Households with hard floors want them kept clean between proper cleanings, without setting anything up. They need a small, flat robot vacuum mop that sweeps along walls, sucks up dust, hair and crumbs, and wipes with a damp cloth in one pass. It starts and stops by one button. When furniture blocks it, it must find its own way out. It runs under sofas and beds, on damp and gritty floors, and is carried about and emptied by hand, without tools. Owners charge it from any phone charger.

The buyer makes appliance components in large series and assembles them on its own lines, so the robot should go together by simple, repeatable steps. Like any firm in that trade it has a toolroom, and presses, moulding, machining, wire, cutting and finishing lines. It also has regular suppliers of motors, electronics, textiles and standard hardware.

| Need | Target or limit |
|---|---|
| Yearly volume | 200,000 |
| Body across, without flexible bristles | at most 280 mm |
| Height over everything | at most 75 mm |
| Mass, empty | at most 800 g |
| Running time on a charge | 1.7 h |
| Power while cleaning | about 4 W |
| Travel speed | 0.1 to 0.2 m/s |
| Sweeping reach past its own edge | at least 15 mm |
| Width wiped | at least 120 mm |
| Gross room for dust | at least 200 ml |
| Payload, dust and water | 50 g |
| Crumbs to pick up | up to 3 mm |
| Tile edges to cross | 1 mm |
| Hand leaning on the front edge of the top | 100 N |
| Charging | 5 V, at most 1 A, Micro-USB plug with a body up to 10.6 x 8.5 mm |

# The design

**1. What four watts buy**

The brief asks for 4 W x 1.7 h = 6.8 Wh. One 18650 lithium cell of 3.7 V and 2,000 mAh holds 7.4 Wh and weighs 44 g. Three AA nickel cells hold about as much, but weigh nearly twice that.

The budget is 0.25 A for travel, 0.2 A for each side brush and 0.46 A for the fan: 1.11 A, or 4.1 W. The running time allows 2.0 / 1.7 = 1.18 A, so there is no room for a fifth motor.

**2. The fan lies flat under the bin**

Height is the tightest limit. A 60 mm impeller needs a spiral housing at least 2 x 33 + 2 x 1.5 = 69 mm across. Stood on edge, over 9 mm of ground clearance and under a 1.6 mm lid, it makes 79.6 mm, which is too high.

Laid flat, the fan ends at 42.1 mm. Squeezed foam takes the next 2.7 mm, the shallow rear of the bin ends at 57.5 mm, the lid at 62 mm and the button at 68 mm.

The fan motor is a short 300 type, 12.3 mm long, and hangs from 26.5 mm. A 130 motor, 25 mm long, would end 1.5 mm above the ground, below the base.

**3. Air that lifts crumbs**

- Sand and crumbs fall at up to about 4.6 m/s. I estimate a flow of 1.7 l/s at 300 Pa, still to be tested. That is 0.5 W of air, from a shaft that gives 1.5 mN m x 785 rad/s = 1.2 W.
- The intake is 54 x 6.4 mm, where the air moves at 5 m/s. A throat of the same length would leave it hardly faster than the crumbs fall, so the throat narrows to 40 x 6 mm and 7 m/s.
- The nozzle stands 4 mm above the floor. Behind it a trailing TPE lip ends at 0.5 mm and folds back at tile edges.
- The air rises through a chimney in the bin, and dust falls outside it. A felt filter covers the outlet to the fan, which blows out through eight slots in the rear wall.

**4. One wheel pair that steers by being blocked**

Two driven wheels with a bumper would fit in 280 mm. They need a second drive motor, a moving bumper with switches, and a controller, and decision 1 leaves only 0.07 A for that motor. I use one driven pair on a carrier that swivels without end.

- **Gearing:** a worm on 24 teeth, then 18 on 27, then a 12-tooth pinion on a 22-tooth crown gear give 66 to 1. At 7,000 rpm, the motor's speed under 1 mN m, the 30 mm wheels turn at 106 rpm, which is 0.17 m/s.
- **Force:** 1 mN m x 66 x 0.45 x 0.9 x 0.9 = 24 mN m, or 1.6 N at the tyres. The running drag is estimated at 0.5 N.
- **Grip:** the tyres carry about 2.9 N. At a friction of 0.4 they slip at 1.16 N, long before the motor's 4.8 N at standstill.
- **Keeping course:** the pinion twists the carrier by about 9 N mm for each newton of pull, or 4.5 N mm at 0.5 N. Both wheels are fast on one axle, 17 mm from the swivel. Their spare grip holds (1.16 - 0.5) x 17 = 11 N mm.
- **Getting free:** against furniture the pull rises until no grip is spare. The pinion then walks the carrier round to a free direction. No wire crosses the swivel.

The carrier is PA6, because it runs on steel. Its 5.8 mm neck turns in a greased journal 12 mm long, and its shoulder bears on a steel thrust washer.

**5. Brushes that reach the wall**

The hubs stand 97.5 mm from the centre, and the bristles sweep a radius of about 49 mm. They reach some 21 mm past the body diagonally ahead, and 3.5 mm past its sides, enough to touch a wall that it runs along.

One motor for both would need a belt or shaft across the front. A straight line between the hubs passes 18.5 mm from the swivel axis, through the carrier's well of 29 mm radius. So each brush has its own closed gearbox of 40 to 1. It gives 1 x 40 x 0.45 = 18 mN m at 175 rpm. Four tufts pressed down with 0.03 N each, at a friction of 0.5, need about 3 mN m. Both units are alike, and one motor is wired in reverse.

**6. A cloth that floats**

A cloth fixed to the base could lift the rear wheels at a 1 mm edge. Mine hangs on a plate that rises 2.3 mm and drops 1.5 mm. Two springs give 0.07 x 3 = 0.2 N each, and with the plate's weight the cloth presses with about 0.5 N. Cups round the springs slide in the base and take the drag.

**7. Getting in without tools**

The lid has three snap tabs. The bin is held on its foam seals by two spring catches, and its cover by two loops that a finger spreads, so the handle lifts bin and cover together.

**8. Wires, charging and jams**

The main board lies over the drive, with the latching switch under the button. The charger takes 0.6 A and stops the motors while the lead is in. Each motor has a resettable fuse and a pair of 26 AWG leads. Moulded forks hold the leads, and keyed plugs join them to the boards.

**How the pieces are made**

- **Body, bin, fan housing, drive case, brush hubs and drive wheels:** ABS, injection moulded. Walls are 1.2 to 1.8 mm, and pockets keep their wall behind them. Only the shell, the lip and the worms need a slide.
- **Gears:** moulded acetal against PA6, so that unlike plastics rub.
- **Brush gearboxes, drive cover and carrier:** moulded PA6.
- **Impeller, its shroud and rear wheels:** moulded PP.
- **Tyres and lip:** moulded TPE.
- **Drive shaft, axle and wheel pins:** headed from wire and knurled under their hubs. The mop's springs are coiled from stainless wire.
- **Band, cloths and foams:** die-cut.
- **Bought:** four motors, cell, switch, plugs, tufts, fastening tape, washer, gear pin and screws. Of the screws, 34 are tapping screws of 2.6 mm.

**Order of assembly**

1. Pin the rear wheels into the base. Add lip, mouth, mop plate and charging board.
2. Set in the fan, lay its cover on, drive four screws through both, and stick on the seal.
3. Build the drive on the bench. Press on the shaft's gear while the carrier is still open, so that an anvil can back the shaft. Then add axle, carrier cover and motor.
4. Screw in the drive, and build up both brush gearboxes.
5. Strap in the cell, fit the board and plug in the leads, the cell last.
6. Close the shell with six screws from below. Add band, slot seal, bin, filter, cover and lid.
7. Screw on the brushes and fix the cloth.

For service, brushes and cloth come off from below, and six screws open the body.

**Check against the brief**

| Target | Verdict |
|---|---|
| 200,000 a year | the processes suit it; cycle times, cavities and the line's pace are still to be worked out |
| Across 280 mm | met, 250 mm |
| Height 75 mm | met, 68 mm over the button |
| Mass 800 g | met on paper: 610 g is the working figure, and a sum by groups gives about 695 g |
| 1.7 h | 2.0 / 1.11 = 1.8 h, but 2.0 / 1.18 = 1.7 h if the drop sensors take all of their 0.07 A; little margin or none, to be tested; a 2,600 mAh cell of the same size would add some |
| About 4 W | met, 4.1 W; with the drop sensors up to 1.18 x 3.7 = 4.4 W |
| Speed | 0.17 m/s at the rated load, but missed at the running drag of 0.5 N, or 0.3 mN m at the motor: 0.17 x (3.7 - 0.3) / (3.7 - 1) = 0.21 m/s, and more on a full cell. It needs a slower winding or more gear reduction |
| Reach 15 mm | met diagonally ahead, about 21 mm; straight to the side it is only 3.5 mm |
| Width wiped 120 mm | met, about 140 mm |
| Dust 200 ml | met, about 230 ml gross. Only some 80 ml lies below the chimney's mouth, so a fuller bin may spill back unless the chimney is made taller |
| Payload 50 g | met; it adds 0.5 N |
| Crumbs 3 mm | they pass: the lowest rigid point ahead of the nozzle is 3.3 mm up. The lift is to be tested |
| Tile edge 1 mm | to be tested. From rest, both rear wheels need about 1.5 N, running drag included, and the tyres grip with 1.16 N, so it relies on momentum. To cross from rest it needs tyres with a friction well above 1.5 / 2.9 = 0.52, as the drive wheels must climb the edge too and need spare grip to keep their course, or larger wheels front and rear |
| 100 N on the front edge | by the sum below, the front feet take it at the middle, but the carrier's neck isn't shown to hold when one drive wheel stands ahead of the other, and must be thicker; to be tested |
| Charging | met: 0.6 A, window at least 12 x 9 mm |
| Freeing itself | to be tested |

The front edge lies ahead of the drive wheels, so from about 10 N a hand there tips the nose down. Without feet the robot would land on the carrier's dish, which would take up to 44 N at 25 mm from the swivel and put 1.1 N m into the neck. That is the weakest spot. Taken by the neck alone, with its 3.2 mm bore, it would make about 63 MPa, and damp PA6 yields at about 45 MPa.

So the base has three hollow feet moulded under its front edge. They end 4 mm above the floor, which lets 3 mm crumbs pass. The middle one lands 44 mm ahead of the axle, when the nose has tipped by 5 degrees and the dish is still 2.2 mm up. The hand then presses almost straight above it: of 100 N and the robot's 6 N, the foot takes about 90 N and the wheels 16 N, in line with the neck.

While the robot gets free, one drive wheel can stand ahead of the other. The nose then tips over the front tyre, 19.5 mm from the swivel, at about 30 N. With the robot's weight that is 37 N x 19.5 mm = 0.72 N m, or 42 MPa in the neck. That is too near yield even for a slow lean, let alone a blow, as the sum leaves out the sharp corner at the neck's root. A 7 mm neck, with journal and washer to suit, would bring it to 22 MPa; it isn't in the model yet. The 100 N test before release must include this position.

A hand beyond the outer feet, which stand 22 degrees to each side, can tip the robot onto a brush hub. That load is still to be worked out.

The robot doesn't sense stairs, so it can fall on someone below. That need is missed. Before release it needs drop sensors round the base's edge that cut the drive motor while all wheels still stand on the floor, within the 0.07 A that decision 1 leaves, and a trial at a real landing from every side. The model doesn't have these sensors. Still to be worked out are their number and places, clear of bristles and cloth, the distance in which the robot stops, and their leads, for which the main board has no socket.

Three more weaknesses stay open. The robot's path is random, so how much of a room it covers on a charge has to be measured. Once stopped at a stair it stands there until someone carries it off; the buyer has yet to say whether it must back away by itself. The swivel has no seal against hair, damp or grit, and needs one, such as a felt ring round the neck.

design.py (build123d, millimetres) builds the pieces and their assembly, and ends with product, the parts list, where each made piece names the folder of its shop programs. Its other words: bodies: what moves as one, the first standing still; joins: how the copies of a body hold; joints: a tree, each at 0 in the pose drawn; holds_by: the pair that keeps a setting, or hand, or load; lifted: off the floor for this move; stops: copies that meet at the end of a range; couples: gears, screws, belts and cables; followers: pushed along until they touch; rolls: how it runs on the floor; springs: their two ends; cables: drawn only; order: each copy with the way it comes from, and how far; show: about six seconds of the product at work; along: threaded on before the wire is fixed; limbs: a latch, tab or flap that bends as part of its piece; yearly: how many are made in a year; spec: the ratings, loads, sizes and flows of such a product; drives: what moves each axis; tools: tool points with their payload. Part 1 of 3:

FILE: design.py
"""Slim round sweeping, suction and mopping robot. It runs toward -y, and its left side is +x."""

from functools import cache
from math import acos, atan2, cos, degrees, hypot, pi, radians, sin, tan

from build123d import *


# Mouldings
WALL, BASE_WALL, LID_T = 1.8, 1.6, 1.6
CASE_WALL = 1.5  # gearboxes, fan and carrier
DRAFT = 1
CORE_DRAFT = 0.6  # bores, posts and ribs
PLAY = 0.2  # on the diameter of a moulded bearing
GRIP, PIN_GRIP = 0.04, 0.03  # interference of a press fit, to which a shaft's knurl adds 0.15; of the plain gear pin in ABS
LEAD_IN, ROOT_R = 0.3, 0.5  # chamfer of a bore; fillet of an inside corner

# Tapping screws 2.6 and their bosses
SCREW_D, SCREW_HEAD_D, SCREW_HEAD_H = 2.6, 4.9, 2.2
SHORT_SCREW, LONG_SCREW = 8, 10
PILOT_D, PILOT_DEPTH, CLEAR_D = 2.1, 8.5, 2.9
BOSS_D, POST_D, POST_CORE_D = 5.5, 6.2, 3.4
SPIGOT_D, SPIGOT_H = 4.2, 1.2
EAR_W, CASE_EAR_W, PEG_D, LUG_W = 7.6, 6.8, 2, 5

# Shell
BODY_R, RIM_Z, TOP_Z = 125, 18, 62
SHOULDER_R, SHOULDER_Z, TOP_R, EDGE_R = 124.5, 55, 118.5, 1.2
RECESS_R, DECK_Z = 102.9, 58
DISH_R, DISH_DEPTH, DISH_Y = 15.5, 6.5, 100  # finger recess, a piece of a sphere
GROOVE_R, GROOVE_W, GROOVE_DEPTH, GROOVE_END_Z, GROOVE_BLEND = 106.5, 4.2, 2, 25.5, 0.6
LEG_X, LEG_Y, LEG_ANGLE, LEG_W, LEG_CORNER = 112, -39.6, 14, 5.8, 6  # where the groove runs out over the edge
BAND_Z, BAND_H, BAND_ARC, BAND_NOSE, BAND_T = 37.2, 22.5, 136.5, 14, 0.3
SHELL_SCREW_R, SHELL_SCREWS, TOWER_Z, TOWER_BORE = 114, 6, 48, 6.6
VENT_PITCH, VENT_W, VENTS = 5.4, 3.6, 8  # exhaust slots in the rear wall
BUTTON_HOLE_D = 20  # in the deck
USB_WINDOW, LAMP_HOLE_D = (12, 9), 2.4  # in the rear wall, for the body of a Micro-USB B plug (10.6 x 8.5 at most) and for the charge lamp

# Lid and button
LID_R = 102.2
LINE_R, LINE_W, LINE_DEPTH, LINE_NOTCH_R, LINE_CORNER = 93.3, 3, 0.5, 23.5, 7
BUTTON_Y, BUTTON_Z, CONE_FOOT_R, CONE_TOP_R = -78, 68, 15.2, 11.4
CAP_R, CAP_T, CAP_SKIRT, CAP_GAP, CAP_TRAVEL = 8, 1.5, 5, 0.3, 2.4
SLEEVE_Z, CAP_LEG_W, CAP_LEG_T, CAP_BARB = 58.5, 5, 1, 0.4
CAP_LUG_W, CAP_LUG_Z = 4, BUTTON_Z - CAP_SKIRT - CAP_TRAVEL - 0.6  # lugs that keep the cap in the lid when that is off
TAB_ANGLES, TAB_W, TAB_T, TAB_BARB, CATCH_Z = (0, 125, -125), 10, 1.3, 0.8, 44  # detents with ramps of 45 degrees
TAB_TIP_W, TAB_TIP_Z, TAB_SLOT_W, TAB_SLOT_FLARE = 3, 38.5, 11.6, 1.2  # pointed tabs find their slots from 3 degrees off
CATCH_R = LID_R + 0.3
LID_RIB_L, LID_RIB_GAP = 100, 0.3  # ribs that land on the bin when the lid is leant on

# Base
FLOOR_Z, FLOOR_R, LEDGE_R = 9, 115, 124.2
TONGUE_H, TONGUE_GAP = 3, 0.7  # inside the shell's rim
FOOT_R, FOOT_D, FOOT_Z, FOOT_ANGLES = 117.5, 7, 4, (-112, -90, -68)  # front feet: under a leaning hand they land before the carrier's dish
CLIP_X, CHARGE_CLIP_X, CLIP_YS = -41, -50, (-30, -10)  # forks for the leads of fan and charging socket
CELL_CLIP_X, CELL_CLIP_YS = 67, (-28, -18)  # forks for the cell's leads
RIB_Z, RIB_T, RIB_YS = 22, 1.25, (43, 65)  # ribs that carry the fan to the wheel pockets

# Suction slot, mouth and lip
SLOT_Y, SLOT_L, SLOT_W = -25, 40, 6  # the throat
INTAKE_L, INTAKE_W, FUNNEL_Z, NOZZLE_Z = 54, 6.4, 16, 4
INTAKE_REAR, LIP_L = SLOT_Y + INTAKE_W / 2, INTAKE_L - 0.8
MOUTH_SCREW_Y, MOUTH_SCREW_PITCH, MOUTH_L, MOUTH_W, MOUTH_Y = -13, 21, 66, 26, -20
MOUTH_COLLAR_D = 5  # the screws clamp through these, not through the lip
LIP_T, LIP_GAP, LIP_RAKE, LIP_FLANGE, LIP_LIFT, LIP_TIP_T = 1.3, 1.1, 3, 12.8, 0.5, 0.7  # it trails, and folds back at the edge of a tile

# Mop: a cloth on a plate that floats on two light springs
MOP_R, MOP_Y, MOP_T, MOP_PLATE_T, MOP_RIM_W, MOP_RIM_Z = 107.5, 74, 3, 1.2, 3, 1.8
TAPE_L, TAPE_W, TAPE_T, TAPE_X, TAPE_Y = 44, 16, 2.5, 28, 85  # TAPE_T: hook and loop, closed
MOP_CREST_Z, MOP_SEAT_Z = MOP_T + MOP_PLATE_T / 2, MOP_T + TAPE_T + MOP_PLATE_T
MOP_RISE, MOP_DROP = FLOOR_Z - MOP_SEAT_Z, 1.5
SPRING_D, SPRING_WIRE, SPRING_COILS, SPRING_FREE, SPRING_L = 6.8, 0.4, 12, 14, 11  # 0.07 N/mm, 0.2 N as fitted
MOP_POST_D, MOP_SCREW_HEAD_D = 5.4, 7.5
MOP_POST_Z = MOP_SEAT_Z + SPRING_L + BASE_WALL + MOP_DROP
MOP_CUP_D, MOP_CUP_BORE, MOP_CUP_H, MOP_CUP_PLAY = 10.2, 7.8, 5, 0.4  # cups round the springs slide in the base, and take the cloth's drag near the floor
MOP_CUP_Z = MOP_SEAT_Z + MOP_CUP_H

# Bin, filter and seals
WELL_W, WELL_FRONT, WELL_STEP, WELL_REAR = 124, -41, 0, 80
WELL_Z, WELL_FILLET, SHELF_Z = 19, 2.5, 44.8
SCOOP_Y, SCOOP_REACH, SCOOP_W, SCOOP_DEPTH = -26, 23, 22, 16  # room for a finger beside and under each grip
BIN_WALL, BIN_GAP, BIN_TOP, CHIMNEY_Z = 1.2, 0.4, 57.5, 42
SEAL_T, SEAL_W, SEAL_GAP, NECK_STEP = 4, 6, 2.7, 0.3  # soft polyether foam, 4 kPa when squeezed by a third
BIN_CATCH_Y, BIN_CATCH_W, BIN_CATCH_T, BIN_CATCH_GAP, BIN_BUMP, BIN_GRIP = 15, 18, 1.3, 0.15, 0.8, (6, 12)
BIN_SIDE, BAY_W = WELL_W / 2 - BIN_GAP, 9  # a bay on each side takes a catch and a latch
OUTLET_D, FILTER_D, FILTER_H, FILTER_T = 32, 54, 7.5, 1
FILTER_LEG_W, FILTER_LEG_T, FILTER_BARB, FILTER_LEG_TIP, FILTER_TAB = 5, 0.9, 0.35, -3.2, (10, 3)
FAN_SEAL_D = OUTLET_D + 2
FILTER_LEDGE, FILTER_CLOTH_D = FILTER_H - FILTER_T - 0.5, FILTER_D - 3.2
HANDLE, HANDLE_Y, COVER_RIB_H = (36, 18, 8), -8, 7
LATCH_W, LATCH_T, LATCH_DROP, LATCH_TAIL, LATCH_LUG_W, LATCH_LUG = 12.6, 1.1, 9, 2.4, 6, 0.9  # the cover's loops, and the bin's lugs that they snap under

# Fan
FAN_Y, FAN_Z, FAN_SPLIT_Z = 45, 26.5, 34
FAN_TOP_Z = SHELF_Z - SEAL_GAP
VOLUTE_R, VOLUTE_STEP, DUCT_X, DUCT_MOUTH_X, DUCT_END_R = 33, 2.5, 17, -2, 122.3
DUCT_OUTER_X = VOLUTE_R + 3.5 * VOLUTE_STEP
FAN_SCREWS = ((-14, 38), (-39, -18), (38, -27), (47.5, 40))
FAN_PEGS = ((-35, 19), (45.7, 15))
VENT_X = (DUCT_MOUTH_X + DUCT_OUTER_X) / 2
INLET_D, GRILLE_RIBS, EYE_GAP = 30, 7, 0.5
IMPELLER_Z, IMPELLER_R, IMPELLER_T, EYE_R, BLADES, BLADE_H, BLADE_SWEEP, SHROUD_SKIRT = 30.3, 30, 1.2, 16.6, 11, 6.6, 42, 0.8

# Motors: 130 for drive and brushes, 300 for the fan
MOTOR_D, MOTOR_FLATS, MOTOR_L, MOTOR_BOSS_D, MOTOR_BOSS_H, MOTOR_SHAFT_L = 20.1, 15.1, 25, 6.1, 1.6, 16
FAN_MOTOR_D, FAN_MOTOR_L, FAN_BOSS_D, FAN_BOSS_H, FAN_SHAFT_L, FAN_MOTOR_SCREW_X = 24.4, 12.3, 6, 1.2, 8, 8.5
MOTOR_SHAFT_D, TERMINAL_L = 2, 3
TERMINAL_Y, FAN_TERMINAL_X = 6.6, 8
MOTOR_GAP, CRUSH_RIB_D = 0.2, 1.2  # crush ribs take up the gap round a motor
MOTOR_HALF = MOTOR_FLATS / 2 + MOTOR_GAP
MOTOR_RPM, FAN_RPM = 7000, 7500  # under load

# Gears
MODULE, PRESSURE_ANGLE, BACKLASH, FACE = 0.5, 20, 0.07, 3  # backlash is taken off each tooth
WORM_PITCH_D, WORM_L, WORM_LEAD = 5, 10, pi * MODULE
WHEEL_TEETH, CLUSTER_TEETH, SHAFT_TEETH, BRUSH_TEETH = 24, 18, 27, 40
CROWN_MODULE, PINION_TEETH, PINION_SHIFT, CROWN_TEETH, CROWN_FACE = 0.8, 12, 0.25, 22, 1.6
MOTOR_X, GEAR_ROOM = -12.5, 3.6  # the motor's front from the mesh; the room above a brush worm's axis

# Drive
SWIVEL_Y, DRIVE_WELL_R, DRIVE_SCREW_R, DRIVE_SCREW_ANGLES = -75, 29, 36, (15, 135, 255)
PLATE_Z, DRIVE_EAR_T = 31, 2.5
DRIVE_Z = PLATE_Z + CASE_WALL + MOTOR_HALF
GEAR_SPAN = MODULE * (CLUSTER_TEETH + SHAFT_TEETH) / 2
DRIVE_WORM_Y = (MODULE * WHEEL_TEETH + WORM_PITCH_D) / 2
DRIVE_COVER_SCREWS, DRIVE_PEGS = ((10, 18.5), (-32, -8.2)), ((12, -12.8), (-17, -7.4))
GEAR_FOOT, GEAR_HEAD, END_PLAY, HUB_PROUD = -2.6, 4.85, 0.2, 0.3  # the cluster gear's hub, from the worm's axis
SHAFT_D, SHAFT_L, AXLE_L, PIN_D, GEAR_PIN_L = 3, 25.5, 43, 2, 14
WASHER_D, WASHER_BORE, WASHER_T = 12, 6, 0.5  # DIN 988
NECK_D, JOURNAL_L, JOURNAL_D = 5.8, 12, 8.8  # the carrier's neck swivels in a greased journal of the case
WHEEL_R, TYRE_T, TYRE_W, WHEEL_X = 15, 2.8, 7, 17
PINION_Z, PINION_H = 6.3, 4.2  # above the axle
CARRIER_ROOM, CARRIER_SCREW_Y, CARRIER_SEAT, CARRIER_BOSS_H = (20.8, 21.4), 15, 2.6, 7.6
CARRIER_ROOF = PINION_Z + PINION_H + END_PLAY
CARRIER_TOP = CARRIER_ROOF + CASE_WALL
JOURNAL_FOOT = WHEEL_R + CARRIER_TOP + WASHER_T - DRIVE_Z  # from the worm's axis
SHAFT_GEAR_FOOT = JOURNAL_FOOT + JOURNAL_L + END_PLAY
WHEEL_HUB_L = 2 * (WHEEL_X - WALL - 0.15) - CARRIER_ROOM[0]
DISH_RIM_R, DISH_FLAT_R, DISH_DROP, DISH_RIM_Z = 27.6, 25, 10.6, -5
CROWN_HUB_X, CROWN_ROOT = CARRIER_ROOM[0] / 2 - PLAY / 2, -CROWN_MODULE * (PINION_TEETH / 2 + PINION_SHIFT + 1.25)
CROWN_BACK, CROWN_HUB_END, CROWN_R = CROWN_ROOT - CASE_WALL, -2, CROWN_MODULE * CROWN_TEETH / 2 + CROWN_FACE - 0.3

# Rear wheels
REAR_X, REAR_Y, REAR_W, REAR_PIN_L, POCKET_GAP = 65, 55, 10, 22, 2

# Side brushes
BRUSH_X, BRUSH_Y, TUFTS = 79.5, -56.5, 4
BRUSH_RECESS_R, BRUSH_RECESS_Z = 23.5, 15
LEFT_BRUSH_ANGLE, RIGHT_BRUSH_ANGLE = -51, 137
ARM_Z, ARM_R, ARM_W, ARM_H, ARM_SLOPE = 8.3, 15, 6, 5.6, 16  # the arms point down at the floor
TUFT_D, TUFT_L, TUFT_ROOT, STRAND_D, TUFT_SEAT_D = 3.4, 40, 5.7, 1.1, 3.45
HUB_R, HUB_BOTTOM, HUB_TOP, POST_AF, POST_TIP, POST_TOP = 9.5, 4.8, 14.3, 5.2, 8.5, 13
BRUSH_Z, BRUSH_SHAFT_D, COLLAR_D = 26, 7, 10.4
BRUSH_WORM_Y = (MODULE * BRUSH_TEETH + WORM_PITCH_D) / 2
BRUSH_SCREWS, BRUSH_PEGS = ((13, -11), (-33, 28)), ((-22, -1.6), (2, 20.4))
LEFT_BOX_ANGLE, RIGHT_BOX_ANGLE = -90, -45

# Cell (18650 in its sleeve), boards, switch and JST PH plugs
CELL_D, CELL_L, CELL_X, CELL_Y, CELL_Z = 18.6, 67, 88, 31.5, 21.1
STRAP_W, STRAP_SPAN, SADDLE_PITCH, PAD_L = 10, 28, 44, 16
ARCH_PITCH, ARCH_GAP, STOP_W, STOP_Z, GUSSET_L = 24, 0.3, 10, 25, 8  # arches of the strap and end stops, which hold the cell in a fall
STRAP_Z = CELL_Z + CELL_D / 2 + SEAL_GAP
BOARD_Z, BOARD_T, BOARD_L, BOARD_W, BOARD_MIDDLE, BOARD_CORNER = 49.2, 1.6, 60, 35, (12, 0.5), 2
BOARD_SCREWS, BOARD_REST, BUTTON_REST = ((-13, -11), (19, -11.5)), (26, 6), (0, 8)  # from the switch
RUN_LAMP_AT, PIN_L = (-7.5, 0), BOARD_T + 1.3  # pins are clipped after soldering
USB_X, USB_Y, USB_Z, CHARGE_LAMP_X = -18, 119, 23, -9.2  # the charge board's rear edge; its lamp, from the socket
CHARGE_BOARD_L, CHARGE_BOARD_W, CHARGE_SCREWS = 26, 22, ((-9.2, -11), (9.2, -11))
SWITCH_W, SWITCH_H, SWITCH_OUT, SWITCH_STEM, SWITCH_TRAVEL, SWITCH_PINS, SWITCH_HOLE_D = 8.5, 8.2, 12.5, 3.3, 2.5, (2.5, 5), 0.9
PH_PITCH, PH_H, PH_BACK, PH_MOUTH, PH_OUT, PH_HOLE_D = 2, 4.8, 1.35, 6.25, 2, 0.75
SOCKET_Y, CELL_SOCKET_X, CELL_POLES, CHARGE_SOCKET_X, CHARGE_POLES = 11.5, 25.5, 5, 13, 3
MOTOR_SOCKET_X = {"drive": -13, "right brush": -4.5, "fan": 4, "left brush": 37}
WIRE_D, WIRE_BEND, LANE_Y, LANE_PITCH, RIBBON_PITCH = 1.2, 4, -54, 1.45, 1.25
FORK_X, FORK_D, FORK_GAP, FORK_H = -32, 1.8, 2.3, 4  # a fork grips a pair of leads

# Where the units stand
SWIVEL_AT = Pos(0, SWIVEL_Y, WHEEL_R)
DRIVE_AT = Pos(-GEAR_SPAN, SWIVEL_Y, DRIVE_Z)
BRUSH_BOXES = (Pos(BRUSH_X, BRUSH_Y, BRUSH_Z) * Rot(Z=LEFT_BOX_ANGLE), Pos(-BRUSH_X, BRUSH_Y, BRUSH_Z) * Rot(Z=RIGHT_BOX_ANGLE))
BOARD_AT = Pos(0, BUTTON_Y, BOARD_Z)
ON_BOARD = BOARD_AT * Pos(0, 0, BOARD_T)
CHARGE_BOARD_AT = Pos(USB_X, USB_Y, USB_Z)
CHARGE_SOCKET_Y = PH_MOUTH + 0.25 - CHARGE_BOARD_W
CHARGE_SOCKETS = (ON_BOARD * Pos(CHARGE_SOCKET_X, SOCKET_Y), CHARGE_BOARD_AT * Pos(0, CHARGE_SOCKET_Y, BOARD_T) * Rot(Z=180))
UP, DOWN = (Align.CENTER, Align.CENTER, Align.MIN), (Align.CENTER, Align.CENTER, Align.MAX)


def polar(radius, angle, x=0, y=0):
    return x + radius * cos(radians(angle)), y + radius * sin(radians(angle))


def spot(place, x, y, z=0):
    return tuple((place * Pos(x, y, z)).position)


TOWERS = [polar(SHELL_SCREW_R, k * 360 / SHELL_SCREWS) for k in range(SHELL_SCREWS)]
FRONT_FEET = [polar(FOOT_R, a) for a in FOOT_ANGLES]
DRIVE_POSTS = [polar(DRIVE_SCREW_R, a, 0, SWIVEL_Y) for a in DRIVE_SCREW_ANGLES]
BRUSH_POSTS = [spot(box, *p)[:2] for box in BRUSH_BOXES for p in BRUSH_SCREWS]
FAN_POSTS = [(x, FAN_Y + y) for x, y in FAN_SCREWS]
STRAP_POSTS = [(CELL_X + s * STRAP_SPAN / 2, CELL_Y) for s in (-1, 1)]
CHARGE_POSTS = [spot(CHARGE_BOARD_AT, *p)[:2] for p in CHARGE_SCREWS]
MOP_POSTS = [(s * TAPE_X, TAPE_Y) for s in (1, -1)]
MOUTH_SCREWS = [(k * MOUTH_SCREW_PITCH, MOUTH_SCREW_Y) for k in (-1, 0, 1)]
TALL_POSTS = [(p, PLATE_Z) for p in DRIVE_POSTS] + [(p, FAN_SPLIT_Z - CASE_WALL) for p in FAN_POSTS]
TALL_POSTS += [(p, STRAP_Z) for p in STRAP_POSTS] + [(p, BRUSH_Z - CASE_WALL) for p in BRUSH_POSTS[1::2]] + [(p, USB_Z) for p in CHARGE_POSTS]


# ---------------------------------------------------------------- common features


def drafted(outline, start, end, angle=DRAFT):
    """The outline at height start, narrowing by the draft angle toward height end."""
    face = outline.face()
    solid = Solid.extrude_taper(face if face.normal_at().Z > 0 else -face, (0, 0, abs(end - start)), angle)
    return (solid if end > start else solid.mirror(Plane.XY)).moved(Pos(0, 0, start))


def rod(at, d, start, end, angle=0):
    """A round post, pin or bore of diameter d at height start, narrowing toward height end."""
    plane, high = Plane((*at, start), z_dir=(0, 0, 1 if end > start else -1)), abs(end - start)
    return Solid.make_cone(d / 2, d / 2 - high * tan(radians(angle)), high, plane) if angle else Solid.make_cylinder(d / 2, high, plane)


def post(at, d, top, foot):
    """A drafted post of diameter d at its free end."""
    return rod(at, d, top, foot, -CORE_DRAFT)


def pilot(at, start, end):
    """The cored hole that a tapping screw cuts its thread in."""
    return rod(at, PILOT_D + 0.05, start, end, CORE_DRAFT)


def rectangle(length, width, corner=0, at=(0, 0)):
    with BuildSketch() as outline:
        with Locations(at):
            RectangleRounded(length, width, corner) if corner else Rectangle(length, width)
    return outline.sketch


def fork(at, top, foot, angle=0, gap=FORK_GAP):
    return [post(polar(side * (gap + FORK_D) / 2, angle, *at), FORK_D, top, foot) for side in (-1, 1)]


def ear(at, toward, width, start, end, angle=0):
    """A flat lug or a rib that reaches from at into the wall at toward."""
    with BuildPart() as lug:
        with BuildSketch(Plane.XY.offset(start)):
            with Locations(((at[0] + toward[0]) / 2, (at[1] + toward[1]) / 2)):
                run = (toward[0] - at[0], toward[1] - at[1])
                SlotCenterToCenter(hypot(*run), width, rotation=degrees(atan2(run[1], run[0])))
        extrude(amount=end - start, taper=angle)
    return lug.part


def turned(profile, corners=()):
    """A profile of (radius, z) revolved about z; corners lists (index, fillet radius)."""
    with BuildPart() as body:
        with BuildSketch(Plane.XZ) as section:
            Polygon(*profile, align=None)
            for k, radius in corners:
                fillet(section.vertices().sort_by_distance((*profile[k], 0))[0], radius)
        revolve(axis=Axis.Z)
    return body.part


def bore(d, low, high, ends=(1, 1)):
    """A bore along z with a lead-in at its lower and upper end."""
    r, (under, over) = d / 2, (LEAD_IN * end for end in ends)
    wall = [(r + under, low), (r, low + under), (r, high - over), (r + over, high)]
    return turned([(0, low), *dict.fromkeys(wall), (0, high)])


def sector(profile, width, start, end):
    """A strip of a revolved profile on the -y side, as wide as given at height start."""
    return turned(profile) & drafted(rectangle(width, BODY_R, at=(0, -BODY_R / 2 - 2)), start, end, CORE_DRAFT)


def side_pair(profile, y, width, start, end):
    """A profile of (x, z) as a drafted strip at y, and its mirror image."""
    with BuildPart() as strip:
        with BuildSketch(Plane.XZ.offset(-y)):
            Polygon(*profile, align=None)
        extrude(amount=width, both=True)
        add(drafted(rectangle(2 * BODY_R, width, at=(0, y)), start, end, CORE_DRAFT), mode=Mode.INTERSECT)
    return [strip.part, strip.part.mirror(Plane.YZ)]


def hexagon(across_flats):
    with BuildSketch() as outline:
        RegularPolygon(across_flats / 2, 6, major_radius=False)
    return outline.sketch


def cross_rod(d, x0, x1, y=0, z=0):
    return Solid.make_cylinder(d / 2, x1 - x0, Plane((x0, y, z), z_dir=(1, 0, 0)))


def involute(angle):
    return tan(angle) - angle


def gear_outline(teeth, module=MODULE, shift=0):
    """Involute teeth of 20 degrees, one of them on +x."""
    pitch, alpha = module * teeth / 2, radians(PRESSURE_ANGLE)
    base, root, tip = pitch * cos(alpha), pitch + (shift - 1.25) * module, pitch + (shift + 1) * module
    thick = module * (pi / 2 + 2 * shift * tan(alpha)) - BACKLASH
    half = lambda r: degrees(thick / (2 * pitch) + involute(alpha) - involute(acos(min(base / r, 1))))
    foot = max(base, root)
    with BuildSketch() as outline:
        with BuildLine():
            for k in range(teeth):
                at = k * 360 / teeth
                for side in (-1, 1):
                    ThreePointArc(*[polar(r, at + side * half(r)) for r in (foot, (foot + tip) / 2, tip)])
                    if foot > root:
                        Line(polar(root, at + side * half(root)), polar(foot, at + side * half(foot)))
                Line(polar(tip, at - half(tip)), polar(tip, at + half(tip)))
                Line(polar(root, at + half(root)), polar(root, at + 360 / teeth - half(root)))
        make_face()
    return outline.sketch


def tip_d(teeth):
    return MODULE * (teeth + 2)


# ---------------------------------------------------------------- shell, band, lid and button


@cache
def shell_skin(inset):
    rim = RIM_Z - (1 if inset else 0)
    profile = [(0, rim), (BODY_R - inset, rim), (SHOULDER_R - inset, SHOULDER_Z - 0.36 * inset), (TOP_R - 0.46 * inset, TOP_Z - inset), (0, TOP_Z - inset)]
    return turned(profile, [(2, EDGE_R), (3, EDGE_R)])


def bumper_plan(radius, shift, corner):
    """What lies outside the radius and ahead of the groove's legs, which are moved forward by shift."""
    y = lambda x: LEG_Y - shift / cos(radians(LEG_ANGLE)) + (x - LEG_X) * tan(radians(LEG_ANGLE))
    near, far = RECESS_R / 2, BODY_R + 10
    with BuildSketch() as plan:
        Polygon((-far, y(far)), (-far, -far), (far, -far), (far, y(far)), (near, y(near)), (-near, y(near)), align=None)
        Circle(radius, mode=Mode.SUBTRACT)
        fillet([v for v in plan.vertices() if abs(hypot(v.X, v.Y) - radius) < 0.01 and abs(v.X) > near], corner)
    return plan.sketch


@cache
def bumper_groove(grow):
    with BuildSketch() as plan:
        add(bumper_plan(GROOVE_R - 1.5 * grow, -grow, LEG_CORNER + grow))
        add(bumper_plan(GROOVE_R + GROOVE_W + grow, LEG_W + grow, LEG_CORNER / 2), mode=Mode.SUBTRACT)
    return drafted(plan.sketch, TOP_Z + 1, GROOVE_END_Z - grow, CORE_DRAFT) - shell_skin(GROOVE_DEPTH + grow)


def finger_dish(grow):
    return Solid.make_sphere(DISH_R + grow, Plane((0, DISH_Y, TOP_Z + DISH_R - DISH_DEPTH), x_dir=(0, -1, 0)), angle2=0)


def finger_scoop(side, grow):
    with BuildPart() as scoop:
        add(drafted(rectangle(2 * (SCOOP_REACH + grow), SCOOP_W + 2 * grow, 8 + grow, (side * WELL_W / 2, SCOOP_Y)), DECK_Z + 1, DECK_Z - SCOOP_DEPTH - grow))
        fillet(scoop.faces().sort_by(Axis.Z)[0].edges(), 6 + grow)
    return scoop.part


def well_plan(grow):
    with BuildSketch() as plan:
        add(rectangle(WELL_W + 2 * grow, WELL_REAR - WELL_FRONT + 2 * grow, at=(0, (WELL_FRONT + WELL_REAR) / 2)))
        fillet(plan.vertices().group_by(Axis.Y)[-1], 30 + grow)
        fillet(plan.vertices().group_by(Axis.Y)[0], 10 + grow)
    return plan.sketch


def well(grow, floor, shelf, top):
    """The stepped shape of the bin and its well: deep ahead of the fan, shallow over it."""
    with BuildPart() as room:
        add(drafted(well_plan(grow + (top - DECK_Z) * tan(radians(DRAFT))), top, floor))
        fillet(room.faces().sort_by(Axis.Z)[0].edges(), WELL_FILLET + grow)
        add(drafted(rectangle(2 * WELL_W, WELL_W, at=(0, WELL_STEP + grow + WELL_W / 2)), WELL_Z - 3, shelf), mode=Mode.SUBTRACT)
    return room.part


def slot_plan(grow):
    return rectangle(SLOT_L + 2 * grow, SLOT_W + 2 * grow, 2.5 + grow, (0, SLOT_Y))


def lid_recess(grow):
    return rod((0, 0), 2 * (RECESS_R + grow), TOP_Z + 1, DECK_Z - grow, DRAFT)


def shell_pockets(grow):
    """All that is sunk into the shell from above."""
    scoops, end = [finger_scoop(s, grow) for s in (-1, 1)], BIN_CATCH_Y + BIN_CATCH_W / 2 + 1.8
    bays = [drafted(rectangle(BAY_W + 2 * grow, end - SCOOP_Y + 2 * grow, 1 + grow, (s * (WELL_W / 2 + 1), (end + SCOOP_Y) / 2)), DECK_Z + 1, SHELF_Z - grow) for s in (-1, 1)]
    return [lid_recess(grow), finger_dish(grow), bumper_groove(grow), well(grow, WELL_Z - grow, SHELF_Z - grow, DECK_Z + 1), *scoops, *bays]


def bin_catch_cores():
    """Blades from below: they form the inner face of each catch and the ramp of 45 degrees under its nose."""
    face, nose, foot = BIN_SIDE + BIN_BUMP + BIN_CATCH_GAP, BIN_SIDE + BIN_CATCH_GAP, SHELF_Z - WALL - 1
    crest = BIN_TOP + BIN_BUMP - BIN_CATCH_GAP
    profile = [(nose - 2, foot), (face + 0.17, foot), (face, BIN_TOP - BIN_CATCH_GAP), (nose, crest), (nose - 1.8, crest)]
    return side_pair(profile, BIN_CATCH_Y, BIN_CATCH_W + 0.8, foot, TOP_Z)


def bin_catches():
    """Two spring fingers that hold the bin down on its seals."""
    face, nose, top = BIN_SIDE + BIN_BUMP + BIN_CATCH_GAP, BIN_SIDE + BIN_CATCH_GAP, BIN_TOP + 2.2
    profile = [(nose, SHELF_Z), (face + BIN_CATCH_T + 0.17, SHELF_Z), (face + BIN_CATCH_T, top), (face, top), (nose, BIN_TOP + BIN_BUMP + 0.1)]
    return side_pair(profile, BIN_CATCH_Y, BIN_CATCH_W, SHELF_Z, TOP_Z)


def front_prism(half_profile):
    """A profile of (x, z) and its mirror image, drawn out through the front of the lid's recess."""
    with BuildPart() as prism:
        with BuildSketch(Plane.XZ.offset(CATCH_R - 4.5)):
            Polygon(*half_profile, *[(-x, z) for x, z in reversed(half_profile)], align=None)
        extrude(amount=8)
    return prism.part


def tab_slots():
    half = TAB_SLOT_W / 2
    flared = front_prism([(half - 0.15, CATCH_Z), (half, DECK_Z - TAB_SLOT_FLARE), (half + TAB_SLOT_FLARE + 1, DECK_Z + 1)])
    slot = flared & rod((0, 0), 2 * CATCH_R, CATCH_Z, DECK_Z + 1, -CORE_DRAFT)
    return [slot.rotate(Axis.Z, a) for a in TAB_ANGLES]


def rear_openings():
    """Exhaust slots, the window of the charging socket and the hole of its lamp."""
    high, board = FAN_TOP_Z - FAN_Z - 2 * CASE_WALL, USB_Z + BOARD_T
    vent, window = (drafted(rectangle(w + 0.6, h + 0.6, corner), 0, -20) for w, h, corner in ((VENT_W, high, 1.5), (*USB_WINDOW, 2)))
    openings = [(vent, VENT_X + (k - (VENTS - 1) / 2) * VENT_PITCH, (FAN_Z + FAN_TOP_Z) / 2) for k in range(VENTS)]
    openings += [(window, USB_X, board + 1.3), (rod((0, 0), LAMP_HOLE_D + 0.3, 0, -20, DRAFT), USB_X + CHARGE_LAMP_X, board + 0.6)]
    return [Pos(x, BODY_R + 5, z) * Rot(X=-90) * opening for opening, x, z in openings]


@cache
def make_shell():
    recess, dish, groove, *others = shell_pockets(0)
    catch = sector([(CATCH_R - 1, CATCH_Z), (CATCH_R + WALL, CATCH_Z), (CATCH_R + WALL + 0.2, DECK_Z - 1), (CATCH_R - 1, DECK_Z - 1)], TAB_W + 0.8, DECK_Z, CATCH_Z - 1)
    tie = drafted(rectangle(8, 1.1, at=(SHELL_SCREW_R + 6, 0)), TOP_Z, SHOULDER_Z - 3, CORE_DRAFT)
    with BuildPart() as inside:
        add(shell_skin(WALL))
        for backing in shell_pockets(WALL):
            add(backing, mode=Mode.SUBTRACT)
        add([post(p, BOSS_D, TOWER_Z, TOP_Z) for p in TOWERS], mode=Mode.SUBTRACT)
        with PolarLocations(0, SHELL_SCREWS):
            add(tie, mode=Mode.SUBTRACT)
        add([catch.rotate(Axis.Z, a) for a in TAB_ANGLES], mode=Mode.SUBTRACT)
    with BuildPart() as shell:
        add(shell_skin(0))
        add([recess, dish], mode=Mode.SUBTRACT)
        fillet(shell.faces().sort_by(Axis.Z)[-1].inner_wires()[0].edges(), 0.7)
        add(groove, mode=Mode.SUBTRACT)
        fillet(shell.edges(Select.NEW), GROOVE_BLEND)
        for pocket in others:
            add(pocket, mode=Mode.SUBTRACT)
        add(inside.part, mode=Mode.SUBTRACT)
        add([pilot(p, TOWER_Z, TOP_Z - WALL) for p in TOWERS], mode=Mode.SUBTRACT)
        add(bin_catches())
        add(tab_slots() + rear_openings() + bin_catch_cores(), mode=Mode.SUBTRACT)
        with BuildSketch(Plane.XY.offset(DECK_Z)):  # switch
            with Locations((0, BUTTON_Y)):
                Circle(BUTTON_HOLE_D / 2)
        with BuildSketch(Plane.XY.offset(SHELF_Z)):  # fan seal
            with Locations((0, FAN_Y)):
                Circle(FAN_SEAL_D / 2 + SEAL_W + 1)
        with BuildSketch(Plane.XY.offset(WELL_Z)):  # neck of the suction slot
            add(slot_plan(BASE_WALL + 0.7))
        extrude(amount=-WALL, mode=Mode.SUBTRACT)
    return shell.part


def wall_r(z):
    return BODY_R + (SHOULDER_R - BODY_R) * (z - RIM_Z) / (SHOULDER_Z - RIM_Z)


@cache
def make_band():
    low, high = BAND_Z - BAND_H / 2, BAND_Z + BAND_H / 2
    straight = BAND_ARC - 2 * degrees(BAND_NOSE / wall_r(BAND_Z))
    with BuildPart() as outline:
        with BuildSketch(Plane.XZ.rotated((0, 0, -90 - straight / 2))):
            Polygon((BODY_R - 5, low), (BODY_R + 5, low), (BODY_R + 5, high), (BODY_R - 5, high), align=None)
        revolve(axis=Axis.Z, revolution_arc=straight)
        for side in (-1, 1):
            with BuildSketch(Plane.XZ.rotated((0, 0, side * straight / 2)).offset(BODY_R - 5)):
                with Locations((0, BAND_Z)):
                    Ellipse(BAND_NOSE, BAND_H / 2)
                split(bisect_by=Plane.YZ, keep=Keep.TOP if side > 0 else Keep.BOTTOM)
            extrude(amount=10)
    with BuildPart() as band:
        add(turned([(wall_r(RIM_Z), RIM_Z), (wall_r(RIM_Z) + BAND_T, RIM_Z), (SHOULDER_R + BAND_T, SHOULDER_Z), (SHOULDER_R, SHOULDER_Z)]))
        add(outline.part, mode=Mode.INTERSECT)
    return band.part


def styling_line(inset):
    with BuildSketch() as field:
        Circle(LINE_R - inset)
        add(rectangle(2 * LID_R, LID_R, at=(0, BUTTON_Y + inset - LID_R / 2)), mode=Mode.SUBTRACT)
        with Locations((0, BUTTON_Y)):
            Circle(LINE_NOTCH_R + inset, mode=Mode.SUBTRACT)
        fillet(field.vertices().group_by(Axis.Y)[0], LINE_CORNER - inset)
    return field.sketch


def cone_room(grow):
    """The hollow of the button's cone, round the sleeve that guides the cap."""
    under, top, sleeve = TOP_Z - LID_T, BUTTON_Z - 2.5, CAP_R + CAP_GAP + 1.2
    return turned([(sleeve - grow, under - 1), (CONE_FOOT_R - 0.5 + grow, under - 1), (sleeve + 1.4 + grow, top + grow), (sleeve + 0.1 - grow, top + grow)]).moved(Pos(0, BUTTON_Y))


@cache
def make_lid():
    under, barb, inner, tip = TOP_Z - LID_T, CATCH_R + TAB_BARB, LID_R - TAB_T, TAB_TIP_Z
    tab = sector([(inner - 0.2, under + 0.5), (LID_R - 0.5, under + 0.5), (LID_R - 0.5, DECK_Z), (LID_R, DECK_Z), (CATCH_R - 0.14, CATCH_Z + 0.16), (barb, CATCH_Z - TAB_BARB),
                  (barb, CATCH_Z - TAB_BARB - 0.4), (LID_R - 0.2, tip), (inner + 0.1, tip)], TAB_W, TOP_Z, tip - 1)
    tab &= front_prism([(TAB_TIP_W / 2, tip), (TAB_W / 2, CATCH_Z - TAB_BARB - 0.5), (TAB_W, TOP_Z)])
    with BuildPart() as lid:
        add(turned([(0, under), (inner - 0.3, under), (inner - 0.2, DECK_Z), (LID_R, DECK_Z), (LID_R - 0.07, TOP_Z), (0, TOP_Z)], [(4, 0.6)]))
        with BuildSketch(Plane.XY.offset(TOP_Z)):
            add(styling_line(0))
            add(styling_line(LINE_W), mode=Mode.SUBTRACT)
        extrude(amount=-LINE_DEPTH, mode=Mode.SUBTRACT)
        with Locations((0, BUTTON_Y)):
            add(turned([(0, TOP_Z), (CONE_FOOT_R, TOP_Z), (CONE_TOP_R, BUTTON_Z), (0, BUTTON_Z)], [(2, 0.8)]))
        add(cone_room(0), mode=Mode.SUBTRACT)
        add(rod((0, BUTTON_Y), 2 * (CAP_R + CAP_GAP + 1.2), under, SLEEVE_Z, DRAFT))
        add(rod((0, BUTTON_Y), 2 * (CAP_R + CAP_GAP), BUTTON_Z, SLEEVE_Z, CORE_DRAFT), mode=Mode.SUBTRACT)
        lug = [(CAP_R - CAP_LEG_T, SLEEVE_Z), (CAP_R + 0.8, SLEEVE_Z), (CAP_R + 0.8, CAP_LUG_Z), (CAP_R - CAP_LEG_T + 0.05, CAP_LUG_Z)]
        add(side_pair(lug, BUTTON_Y, CAP_LUG_W, SLEEVE_Z, TOP_Z))
        add([tab.rotate(Axis.Z, a) for a in TAB_ANGLES])
        add([drafted(rectangle(LID_RIB_L, 1, at=(0, y)), under, BIN_TOP + BIN_WALL + LID_RIB_GAP) for y in (SLOT_Y, FAN_Y)])
    return lid.part


def cap_slots():
    """They free the snap legs from the skirt."""
    return [drafted(rectangle(CAP_LEG_W + 2.4, 4, at=(0, s * (CAP_R - 1))), -CAP_SKIRT, -CAP_T) for s in (-1, 1)]


@cache
def make_button_cap():
    """Its top is z = 0."""
    inner, foot, catch = CAP_R - CAP_LEG_T, CAP_R - 0.02, SLEEVE_Z - BUTTON_Z
    barb, tip = CAP_R + CAP_GAP - 0.1 + CAP_BARB, catch - 1.7
    switch = BOARD_Z + BOARD_T - BUTTON_Z
    leg = sector([(inner - 0.05, -1), (foot - 0.03, -1), (foot + 0.06, catch), (barb, catch), (barb, catch - 0.5), (foot, tip), (inner + 0.07, tip)], CAP_LEG_W, 0, tip - 1)
    with BuildPart() as cap:
        add(turned([(0, 0), (CAP_R - 0.06, 0), (CAP_R, -CAP_SKIRT), (inner, -CAP_SKIRT), (inner - 0.05, -CAP_T), (0, -CAP_T)], [(1, 0.7), (4, ROOT_R)]))
        add(cap_slots(), mode=Mode.SUBTRACT)
        add([leg, leg.rotate(Axis.Z, 180)])
        add(post((0, 0), 7.4, switch + SWITCH_H + CAP_TRAVEL, -CAP_T))  # stops on the switch's body
        add(rod((0, 0), 5.4, switch + SWITCH_H + CAP_TRAVEL, -CAP_T, CORE_DRAFT), mode=Mode.SUBTRACT)
        add(drafted(rectangle(6, 1.1), -CAP_T, switch + SWITCH_OUT, CORE_DRAFT))  # bears on its stem
    return cap.part


# ---------------------------------------------------------------- base and what hangs under it


def mop_plan(grow):
    with BuildSketch() as plan:
        Circle(MOP_R + grow)
        add(rectangle(2 * BODY_R, 2 * BODY_R, at=(0, MOP_Y - grow - BODY_R)), mode=Mode.SUBTRACT)
        fillet(plan.vertices(), 5 + grow)
    return plan.sketch


def base_bowl(inset):
    """The outside of the base, or its inside at an inset, carried on upward round the posts."""
    tongue, top = BODY_R - WALL - TONGUE_GAP, RIM_Z + TONGUE_H
    if inset:
        rim = [(tongue - 1.4, RIM_Z - 0.4), (tongue - 0.7, TOP_Z), (0, TOP_Z)]
    else:
        rim = [(LEDGE_R, RIM_Z - 0.6), (LEDGE_R, RIM_Z), (tongue, RIM_Z), (tongue - 0.05, top), (tongue - 2.5, top), (tongue - 2.5, DECK_Z), (0, DECK_Z)]
    return turned([(0, FLOOR_Z + inset), (FLOOR_R - 0.4 * inset, FLOOR_Z + inset), *rim])


def wheel_pocket(x, grow):
    reach = WHEEL_R + POCKET_GAP + grow
    with BuildPart() as pocket:
        add(cross_rod(2 * reach + 0.6, x - REAR_W, x + REAR_W, REAR_Y, WHEEL_R))
        with Locations((x, REAR_Y, WHEEL_R)):
            Box(2 * REAR_W, 2 * reach + 4, WHEEL_R, align=DOWN)
        add(drafted(rectangle(REAR_W + 2.6 + 2 * grow, 2 * reach, 2 + grow, (x, REAR_Y)), FLOOR_Z - 1, TOWER_Z), mode=Mode.INTERSECT)
    return pocket.part


def intake_plan(grow):
    return rectangle(INTAKE_L + 2 * grow, INTAKE_W + 2 * grow, 2.5 + grow, (0, SLOT_Y))


def funnel(grow):
    """It narrows from the intake to the throat."""
    with BuildPart() as passage:
        for z, plan in ((FLOOR_Z, intake_plan(grow)), (FUNNEL_Z + 0.6 * grow, slot_plan(grow + 0.05)), (WELL_Z, slot_plan(grow))):
            with BuildSketch(Plane.XY.offset(z)):
                add(plan)
        loft(ruled=True)
    return passage.part


def mop_pocket(at, grow):
    """The guide of a cup of the mop plate, and above it the seat of its spring."""
    guide = rod(at, MOP_CUP_D + MOP_CUP_PLAY + 2 * grow, MOP_SEAT_Z, MOP_CUP_Z + MOP_RISE + END_PLAY + grow, DRAFT)
    return guide + rod(at, SPRING_D + 1.2 + 2 * grow, FLOOR_Z - 1, MOP_SEAT_Z + SPRING_L + grow, DRAFT)


def base_pockets(grow):
    """All that is sunk into the base from below."""
    return [
        *[rod((s * BRUSH_X, BRUSH_Y), 2 * (BRUSH_RECESS_R + grow), FLOOR_Z - 1, BRUSH_RECESS_Z + grow, 20) for s in (-1, 1)],
        *[wheel_pocket(s * REAR_X, grow) for s in (-1, 1)],
        *[rod(p, TOWER_BORE + 2 * grow, FLOOR_Z - 1, TOWER_Z - BASE_WALL + grow, CORE_DRAFT) for p in TOWERS],
        *[mop_pocket(p, grow) for p in MOP_POSTS],
        rod((0, SWIVEL_Y), 2 * (DRIVE_WELL_R + grow), FLOOR_Z, PLATE_Z, DRAFT),
        funnel(grow),
    ]


def base_cores():
    """Pins from below: they core out the tall posts, and form the mouth's pilots and the upper half seats of the wheel pins."""
    seat, width = PIN_D + PLAY, REAR_W + 6.4
    cores = [rod(p, POST_CORE_D, FLOOR_Z - 1, top - PILOT_DEPTH - 1.2, CORE_DRAFT) for p, top in TALL_POSTS]
    cores += [pilot(p, FLOOR_Z, FLOOR_Z + 6.2) for p in MOUTH_SCREWS]
    for x in (-REAR_X, REAR_X):
        with BuildPart() as blade:
            with BuildSketch(Plane.YZ.offset(x)):
                with BuildLine():
                    Polyline((REAR_Y - seat / 2, WHEEL_R), (REAR_Y - seat / 2 - 0.12, FLOOR_Z - 1), (REAR_Y + seat / 2 + 0.12, FLOOR_Z - 1), (REAR_Y + seat / 2, WHEEL_R))
                    ThreePointArc((REAR_Y + seat / 2, WHEEL_R), (REAR_Y, WHEEL_R + seat / 2), (REAR_Y - seat / 2, WHEEL_R))
                make_face()
            extrude(amount=REAR_W, both=True)
            add(drafted(rectangle(width + 0.2, 6, at=(x, REAR_Y)), FLOOR_Z - 1, WHEEL_R + 3), mode=Mode.INTERSECT)
        cores.append(blade.part)
    return cores


def cell_cradle():
    """Two saddles, and an end stop with two gussets at each end."""
    end = CELL_L / 2 + 0.2
    with BuildPart() as stop:
        with BuildSketch(Plane.YZ):
            Polygon((end + 0.7, FLOOR_Z), (end + 1.4 + GUSSET_L, FLOOR_Z), (end + 1.4 + GUSSET_L, FLOOR_Z + 2.5), (end + 0.7, STOP_Z - 0.5), align=None)
        extrude(amount=STOP_W, both=True)
        add([drafted(rectangle(1.4, 3 * GUSSET_L, at=(s * (STOP_W / 2 - 1.2), end)), FLOOR_Z, STOP_Z, CORE_DRAFT) for s in (-1, 1)], mode=Mode.INTERSECT)
        add(drafted(rectangle(STOP_W, 1.5, at=(0, end + 0.75)), FLOOR_Z, STOP_Z, CORE_DRAFT))
    with BuildPart() as cradle:
        add([drafted(rectangle(CELL_D + 3.4, 1.4, at=(0, s * SADDLE_PITCH / 2)), FLOOR_Z, CELL_Z - 1, CORE_DRAFT) for s in (-1, 1)])
        with Locations((0, 0, CELL_Z)):
            Cylinder(CELL_D / 2, CELL_L, rotation=(90, 0, 0), mode=Mode.SUBTRACT)
        with PolarLocations(0, 2):
            add(stop.part)
    return cradle.part.moved(Pos(CELL_X, CELL_Y))

@cache
def make_base():
    foot, inside_z = FLOOR_Z - 1, FLOOR_Z + BASE_WALL
    front_foot = turned([(0, FOOT_Z), (FOOT_D / 2, FOOT_Z), (FOOT_D / 2 + 0.2, RIM_Z - 2), (0, RIM_Z - 2)], [(1, 1)])
    spigoted = [(p, BRUSH_Z - CASE_WALL) for p in BRUSH_POSTS] + [(p, FAN_SPLIT_Z - CASE_WALL) for p in FAN_POSTS]
    plain = [(p, PLATE_Z) for p in DRIVE_POSTS] + [(p, STRAP_Z) for p in STRAP_POSTS] + [(p, USB_Z) for p in CHARGE_POSTS]
    with BuildPart() as inside:
        add(base_bowl(BASE_WALL))
        add([rod(p, FOOT_D - 2 * BASE_WALL, FOOT_Z + BASE_WALL, RIM_Z, -CORE_DRAFT) for p in FRONT_FEET])  # the feet are hollow
        add(base_pockets(BASE_WALL), mode=Mode.SUBTRACT)
        add([post(p, POST_D, top, foot) for p, top in spigoted + plain], mode=Mode.SUBTRACT)
        add([rod(p, SPIGOT_D, top, top + SPIGOT_H) for p, top in spigoted], mode=Mode.SUBTRACT)
        add([rod(p, BOSS_D + 2.9, TOWER_Z, TOWER_Z + SPIGOT_H) for p in TOWERS], mode=Mode.SUBTRACT)
        add([post(p, BOSS_D, FLOOR_Z + 7.4, foot) for p in MOUTH_SCREWS], mode=Mode.SUBTRACT)
        tie = drafted(rectangle(4, 1.5, at=(DRIVE_SCREW_R - 4.5, 0)), FLOOR_Z, PLATE_Z - 3, CORE_DRAFT)
        add([Pos(0, SWIVEL_Y) * Rot(Z=a) * tie for a in DRIVE_SCREW_ANGLES], mode=Mode.SUBTRACT)
        for x in (-REAR_X, REAR_X):  # lower half seats of the wheel pins
            lugs = drafted(rectangle(REAR_PIN_L + 0.6, 4.6, at=(x, REAR_Y)), FLOOR_Z, WHEEL_R)
            add(lugs - cross_rod(PIN_D + PLAY, x - REAR_PIN_L, x + REAR_PIN_L, REAR_Y, WHEEL_R), mode=Mode.SUBTRACT)
        add(cell_cradle(), mode=Mode.SUBTRACT)
        for x, gap in ((CLIP_X, FORK_GAP), (CHARGE_CLIP_X, FORK_GAP + RIBBON_PITCH)):
            add([prong for y in CLIP_YS for prong in fork((x, y), inside_z + 5, foot, gap=gap)], mode=Mode.SUBTRACT)
        add([prong for y in CELL_CLIP_YS for prong in fork((CELL_CLIP_X, y), STOP_Z, foot, gap=FORK_GAP - 1)], mode=Mode.SUBTRACT)
        ribs = [((-REAR_X, RIB_YS[1]), (REAR_X, RIB_YS[1])), (FAN_POSTS[1], (-REAR_X, RIB_YS[0])), (FAN_POSTS[2], (REAR_X, RIB_YS[0]))]
        add([ear(a, b, RIB_T, FLOOR_Z, RIB_Z, CORE_DRAFT) for a, b in ribs], mode=Mode.SUBTRACT)
    with BuildPart() as base:
        add(base_bowl(0))
        add([front_foot.moved(Pos(*p)) for p in FRONT_FEET])
        add(inside.part, mode=Mode.SUBTRACT)
        add(base_pockets(0), mode=Mode.SUBTRACT)
        add(base_cores(), mode=Mode.SUBTRACT)
        add([pilot(p, top + SPIGOT_H, top - PILOT_DEPTH + 0.4) for p, top in spigoted], mode=Mode.SUBTRACT)
        add([pilot(p, top, top - PILOT_DEPTH) for p, top in plain], mode=Mode.SUBTRACT)
        add([rod(p, CLEAR_D, TOWER_Z - BASE_WALL, TOWER_Z) + rod(p, BOSS_D + 0.4, TOWER_Z, TOWER_Z + SPIGOT_H, -8) for p in TOWERS], mode=Mode.SUBTRACT)
        add([rod((s * BRUSH_X, BRUSH_Y), COLLAR_D + 0.6, BRUSH_RECESS_Z, BRUSH_RECESS_Z + BASE_WALL) for s in (-1, 1)], mode=Mode.SUBTRACT)
        add([rod(p, MOP_POST_D + 0.6, MOP_SEAT_Z + SPRING_L, MOP_POST_Z) for p in MOP_POSTS], mode=Mode.SUBTRACT)
    return base.part


@cache
def make_mouth():
    """Frame under the suction slot: its nozzle brings the air down to the floor, and its rear bar clamps the lip. Its top is z = 0."""
    under, low = -LIP_GAP - CASE_WALL, NOZZLE_Z - FLOOR_Z
    front, rear = SLOT_Y - INTAKE_W / 2, INTAKE_REAR + LIP_RAKE + 0.5
    with BuildPart() as mouth:
        extrude(rectangle(MOUTH_L, MOUTH_W, 5, (0, MOUTH_Y)), under)
        chamfer(mouth.edges().group_by(Axis.Z)[0], 1.5)
        add(drafted(rectangle(INTAKE_L + 4, rear - front + 2, 3, (0, (front + rear) / 2 - 1)), under, low, 15))
        with BuildSketch() as opening:
            add(intake_plan(0))
            add(rectangle(INTAKE_L, rear - SLOT_Y, at=(0, (rear + SLOT_Y) / 2)))
        extrude(opening.sketch, low, taper=-DRAFT, mode=Mode.SUBTRACT)
        with BuildSketch():
            add(rectangle(INTAKE_L, MOUTH_W, at=(0, INTAKE_REAR + MOUTH_W / 2)))
        extrude(amount=-LIP_GAP, mode=Mode.SUBTRACT)
        add([rod(p, MOUTH_COLLAR_D, 0, -LIP_GAP) for p in MOUTH_SCREWS])
        add([rod(p, CLEAR_D, 0, under) for p in MOUTH_SCREWS], mode=Mode.SUBTRACT)
    return mouth.part


@cache
def make_lip():
    """Its clamped face is z = 0."""
    tip = LIP_LIFT - FLOOR_Z
    with BuildPart() as lip:
        with BuildSketch(Plane.YZ):
            with Locations((INTAKE_REAR, 0)):
                Polygon((LIP_FLANGE, 0), (0, 0), (LIP_RAKE, tip), (LIP_RAKE + LIP_TIP_T, tip), (LIP_T + 0.1, -LIP_T), (LIP_FLANGE, -LIP_T), align=None)
        extrude(amount=LIP_L / 2, both=True)
        add([rod(p, MOUTH_COLLAR_D + 0.2, 0, -LIP_T) for p in MOUTH_SCREWS], mode=Mode.SUBTRACT)
    return lip.part


def tape_pockets(grow):
    return [drafted(rectangle(TAPE_L + 1 + 2 * grow, TAPE_W + 1 + 2 * grow, 3 + grow, p), MOP_T, MOP_T + TAPE_T + grow, 3) for p in MOP_POSTS]


def mop_post_cores(grow=0):
    return [rod(p, POST_CORE_D - 0.4 + grow, MOP_T, MOP_POST_Z - PILOT_DEPTH - 1.2 + grow, CORE_DRAFT) for p in MOP_POSTS]


@cache
def make_mop_plate():
    """It backs the whole cloth, with the tapes sunk into it; its sloping rim guards the cloth's edge and rides up over steps."""
    with BuildPart() as plate:
        add(drafted(mop_plan(MOP_RIM_W), MOP_CREST_Z, MOP_T + MOP_PLATE_T))
        add(drafted(mop_plan(MOP_RIM_W), MOP_CREST_Z, MOP_RIM_Z, 45))
        add(drafted(mop_plan(0.4), MOP_RIM_Z, MOP_T, 3), mode=Mode.SUBTRACT)
        add(tape_pockets(MOP_PLATE_T))
        add([rod(p, MOP_CUP_D, MOP_SEAT_Z, MOP_CUP_Z, DRAFT) for p in MOP_POSTS])
        chamfer(plate.edges().group_by(Axis.Z)[-1], LEAD_IN)
        add([rod(p, MOP_CUP_BORE, MOP_CUP_Z, MOP_SEAT_Z, CORE_DRAFT) for p in MOP_POSTS], mode=Mode.SUBTRACT)
        add([post(p, MOP_POST_D, MOP_POST_Z, MOP_SEAT_Z) for p in MOP_POSTS])
        add(tape_pockets(0), mode=Mode.SUBTRACT)
        add(mop_post_cores() + [pilot(p, MOP_POST_Z, MOP_POST_Z - PILOT_DEPTH) for p in MOP_POSTS], mode=Mode.SUBTRACT)
    return plate.part


@cache
def make_mop_spring():
    with BuildPart() as spring:
        Cylinder(SPRING_D / 2, SPRING_L, align=UP)
        Hole(SPRING_D / 2 - SPRING_WIRE)
    return spring.part


@cache
def make_mop():
    with BuildPart() as mop:
        extrude(mop_plan(0), MOP_T, dir=(0, 0, 1))
    return mop.part


@cache
def make_tape():
    with BuildPart() as tape:
        extrude(rectangle(TAPE_L, TAPE_W, 3), TAPE_T)
    return tape.part


@cache
def make_rear_wheel():
    half, hub, web, rim = REAR_W / 2, REAR_W / 2 + 0.7, 0.9, WHEEL_R - 2.6
    with BuildPart() as wheel:
        with BuildSketch(Plane.XZ) as section:
            with BuildLine():
                side = [(WHEEL_R - 1.2, half), (rim + 0.1, half), (rim, web), (2.7, web), (2.6, hub), (0, hub)]
                Polyline(*side, *[(r, -z) for r, z in reversed(side)])
                ThreePointArc(side[0], (WHEEL_R, 0), (side[0][0], -half))
            make_face()
            fillet([v for v in section.vertices() if abs(v.Y) < half / 2], ROOT_R)
        revolve(axis=Axis.Z)
        add(bore(PIN_D - GRIP, -hub, hub), mode=Mode.SUBTRACT)
    return wheel.part


@cache
def make_strap():
    """Its two arches stand just clear of the cell, and stop it if the foam gives."""
    axis = CELL_Z - STRAP_Z
    with BuildPart() as strap:
        add([drafted(rectangle(PAD_L, 1.2, at=(0, s * ARCH_PITCH / 2)), 0, axis + CELL_D / 3) for s in (-1, 1)])
        with Locations((0, 0, axis)):
            Cylinder(CELL_D / 2 + ARCH_GAP, CELL_L, rotation=(90, 0, 0), mode=Mode.SUBTRACT)
        add([drafted(rectangle(STRAP_SPAN + EAR_W, STRAP_W, 3), 0, WALL), drafted(rectangle(PAD_L + 2, ARCH_PITCH + 3, 1.5), 0, WALL)])
        with GridLocations(STRAP_SPAN, 0, 2, 1):
            Hole(CLEAR_D / 2)
    return strap.part


@cache
def make_cell_pad():
    """Firm EVA foam: it presses the cell into its saddles with about 5 N."""
    with BuildPart() as pad:
        extrude(rectangle(PAD_L, STRAP_W, 2), SEAL_T)
    return pad.part


# ---------------------------------------------------------------- bin, filter and seals

BIN_Z = WELL_Z + SEAL_GAP


def bin_body(inset):
    return well(-BIN_GAP - inset, BIN_Z + inset, SHELF_Z + inset, BIN_TOP)


def chimney(grow):
    return drafted(slot_plan(grow + NECK_STEP), BIN_Z, CHIMNEY_Z, CORE_DRAFT)


@cache
def make_bin():
    shelf = SHELF_Z + BIN_WALL
    with BuildPart() as tub:
        add(bin_body(0))
        add(bin_body(BIN_WALL), mode=Mode.SUBTRACT)
        add(chimney(BIN_WALL))  # dust falls outside it and can't run back
        add(chimney(0), mode=Mode.SUBTRACT)
        add(rod((0, FAN_Y), FILTER_D + 2.8, shelf, shelf + 3))  # the filter's seat
        add(rod((0, FAN_Y), FILTER_D + 0.3, shelf, shelf + 3), mode=Mode.SUBTRACT)
        add(rod((0, FAN_Y), OUTLET_D, SHELF_Z, shelf), mode=Mode.SUBTRACT)
        add([drafted(rectangle(1.2, 24, at=(s * (WELL_W / 2 - 12), (WELL_FRONT + WELL_STEP) / 2)), BIN_Z, WELL_Z) for s in (-1, 1)])  # feet
        wall, crest, grip = BIN_SIDE - BIN_WALL / 2, BIN_SIDE + BIN_BUMP, BIN_SIDE + BIN_GRIP[0]
        add(side_pair([(wall, BIN_TOP - 3.2), (crest, BIN_TOP - 0.3), (crest, BIN_TOP), (wall, BIN_TOP)], BIN_CATCH_Y, BIN_CATCH_W - 4, BIN_TOP, SHELF_Z))  # under the catches
        add(side_pair([(wall, BIN_TOP - 2), (grip, BIN_TOP - BIN_WALL), (grip, BIN_TOP), (wall, BIN_TOP)], SCOOP_Y, BIN_GRIP[1], BIN_TOP, SHELF_Z))  # for the fingertips
        lug, foot = BIN_SIDE + LATCH_LUG, BIN_TOP - LATCH_DROP
        add(side_pair([(wall, foot), (lug - 0.1, foot), (lug, BIN_TOP), (wall, BIN_TOP)], HANDLE_Y, LATCH_LUG_W, BIN_TOP, SHELF_Z))  # for the cover's latches
    return tub.part


def handle_pocket(grow):
    length, width, depth = HANDLE
    return drafted(rectangle(length + 2 * grow, width + 2 * grow, 6 + grow, (0, HANDLE_Y)), BIN_WALL, BIN_WALL - depth - grow, 3)


LATCH_X, LATCH_TIP = BIN_SIDE + 0.1, -LATCH_DROP - 2.8


def latch_windows():
    bar = -LATCH_DROP - 0.1
    return side_pair([(BIN_SIDE, bar), (BIN_SIDE + 5, bar), (BIN_SIDE + 5, 2), (BIN_SIDE, 2)], HANDLE_Y, LATCH_LUG_W + 1, 2, LATCH_TIP)
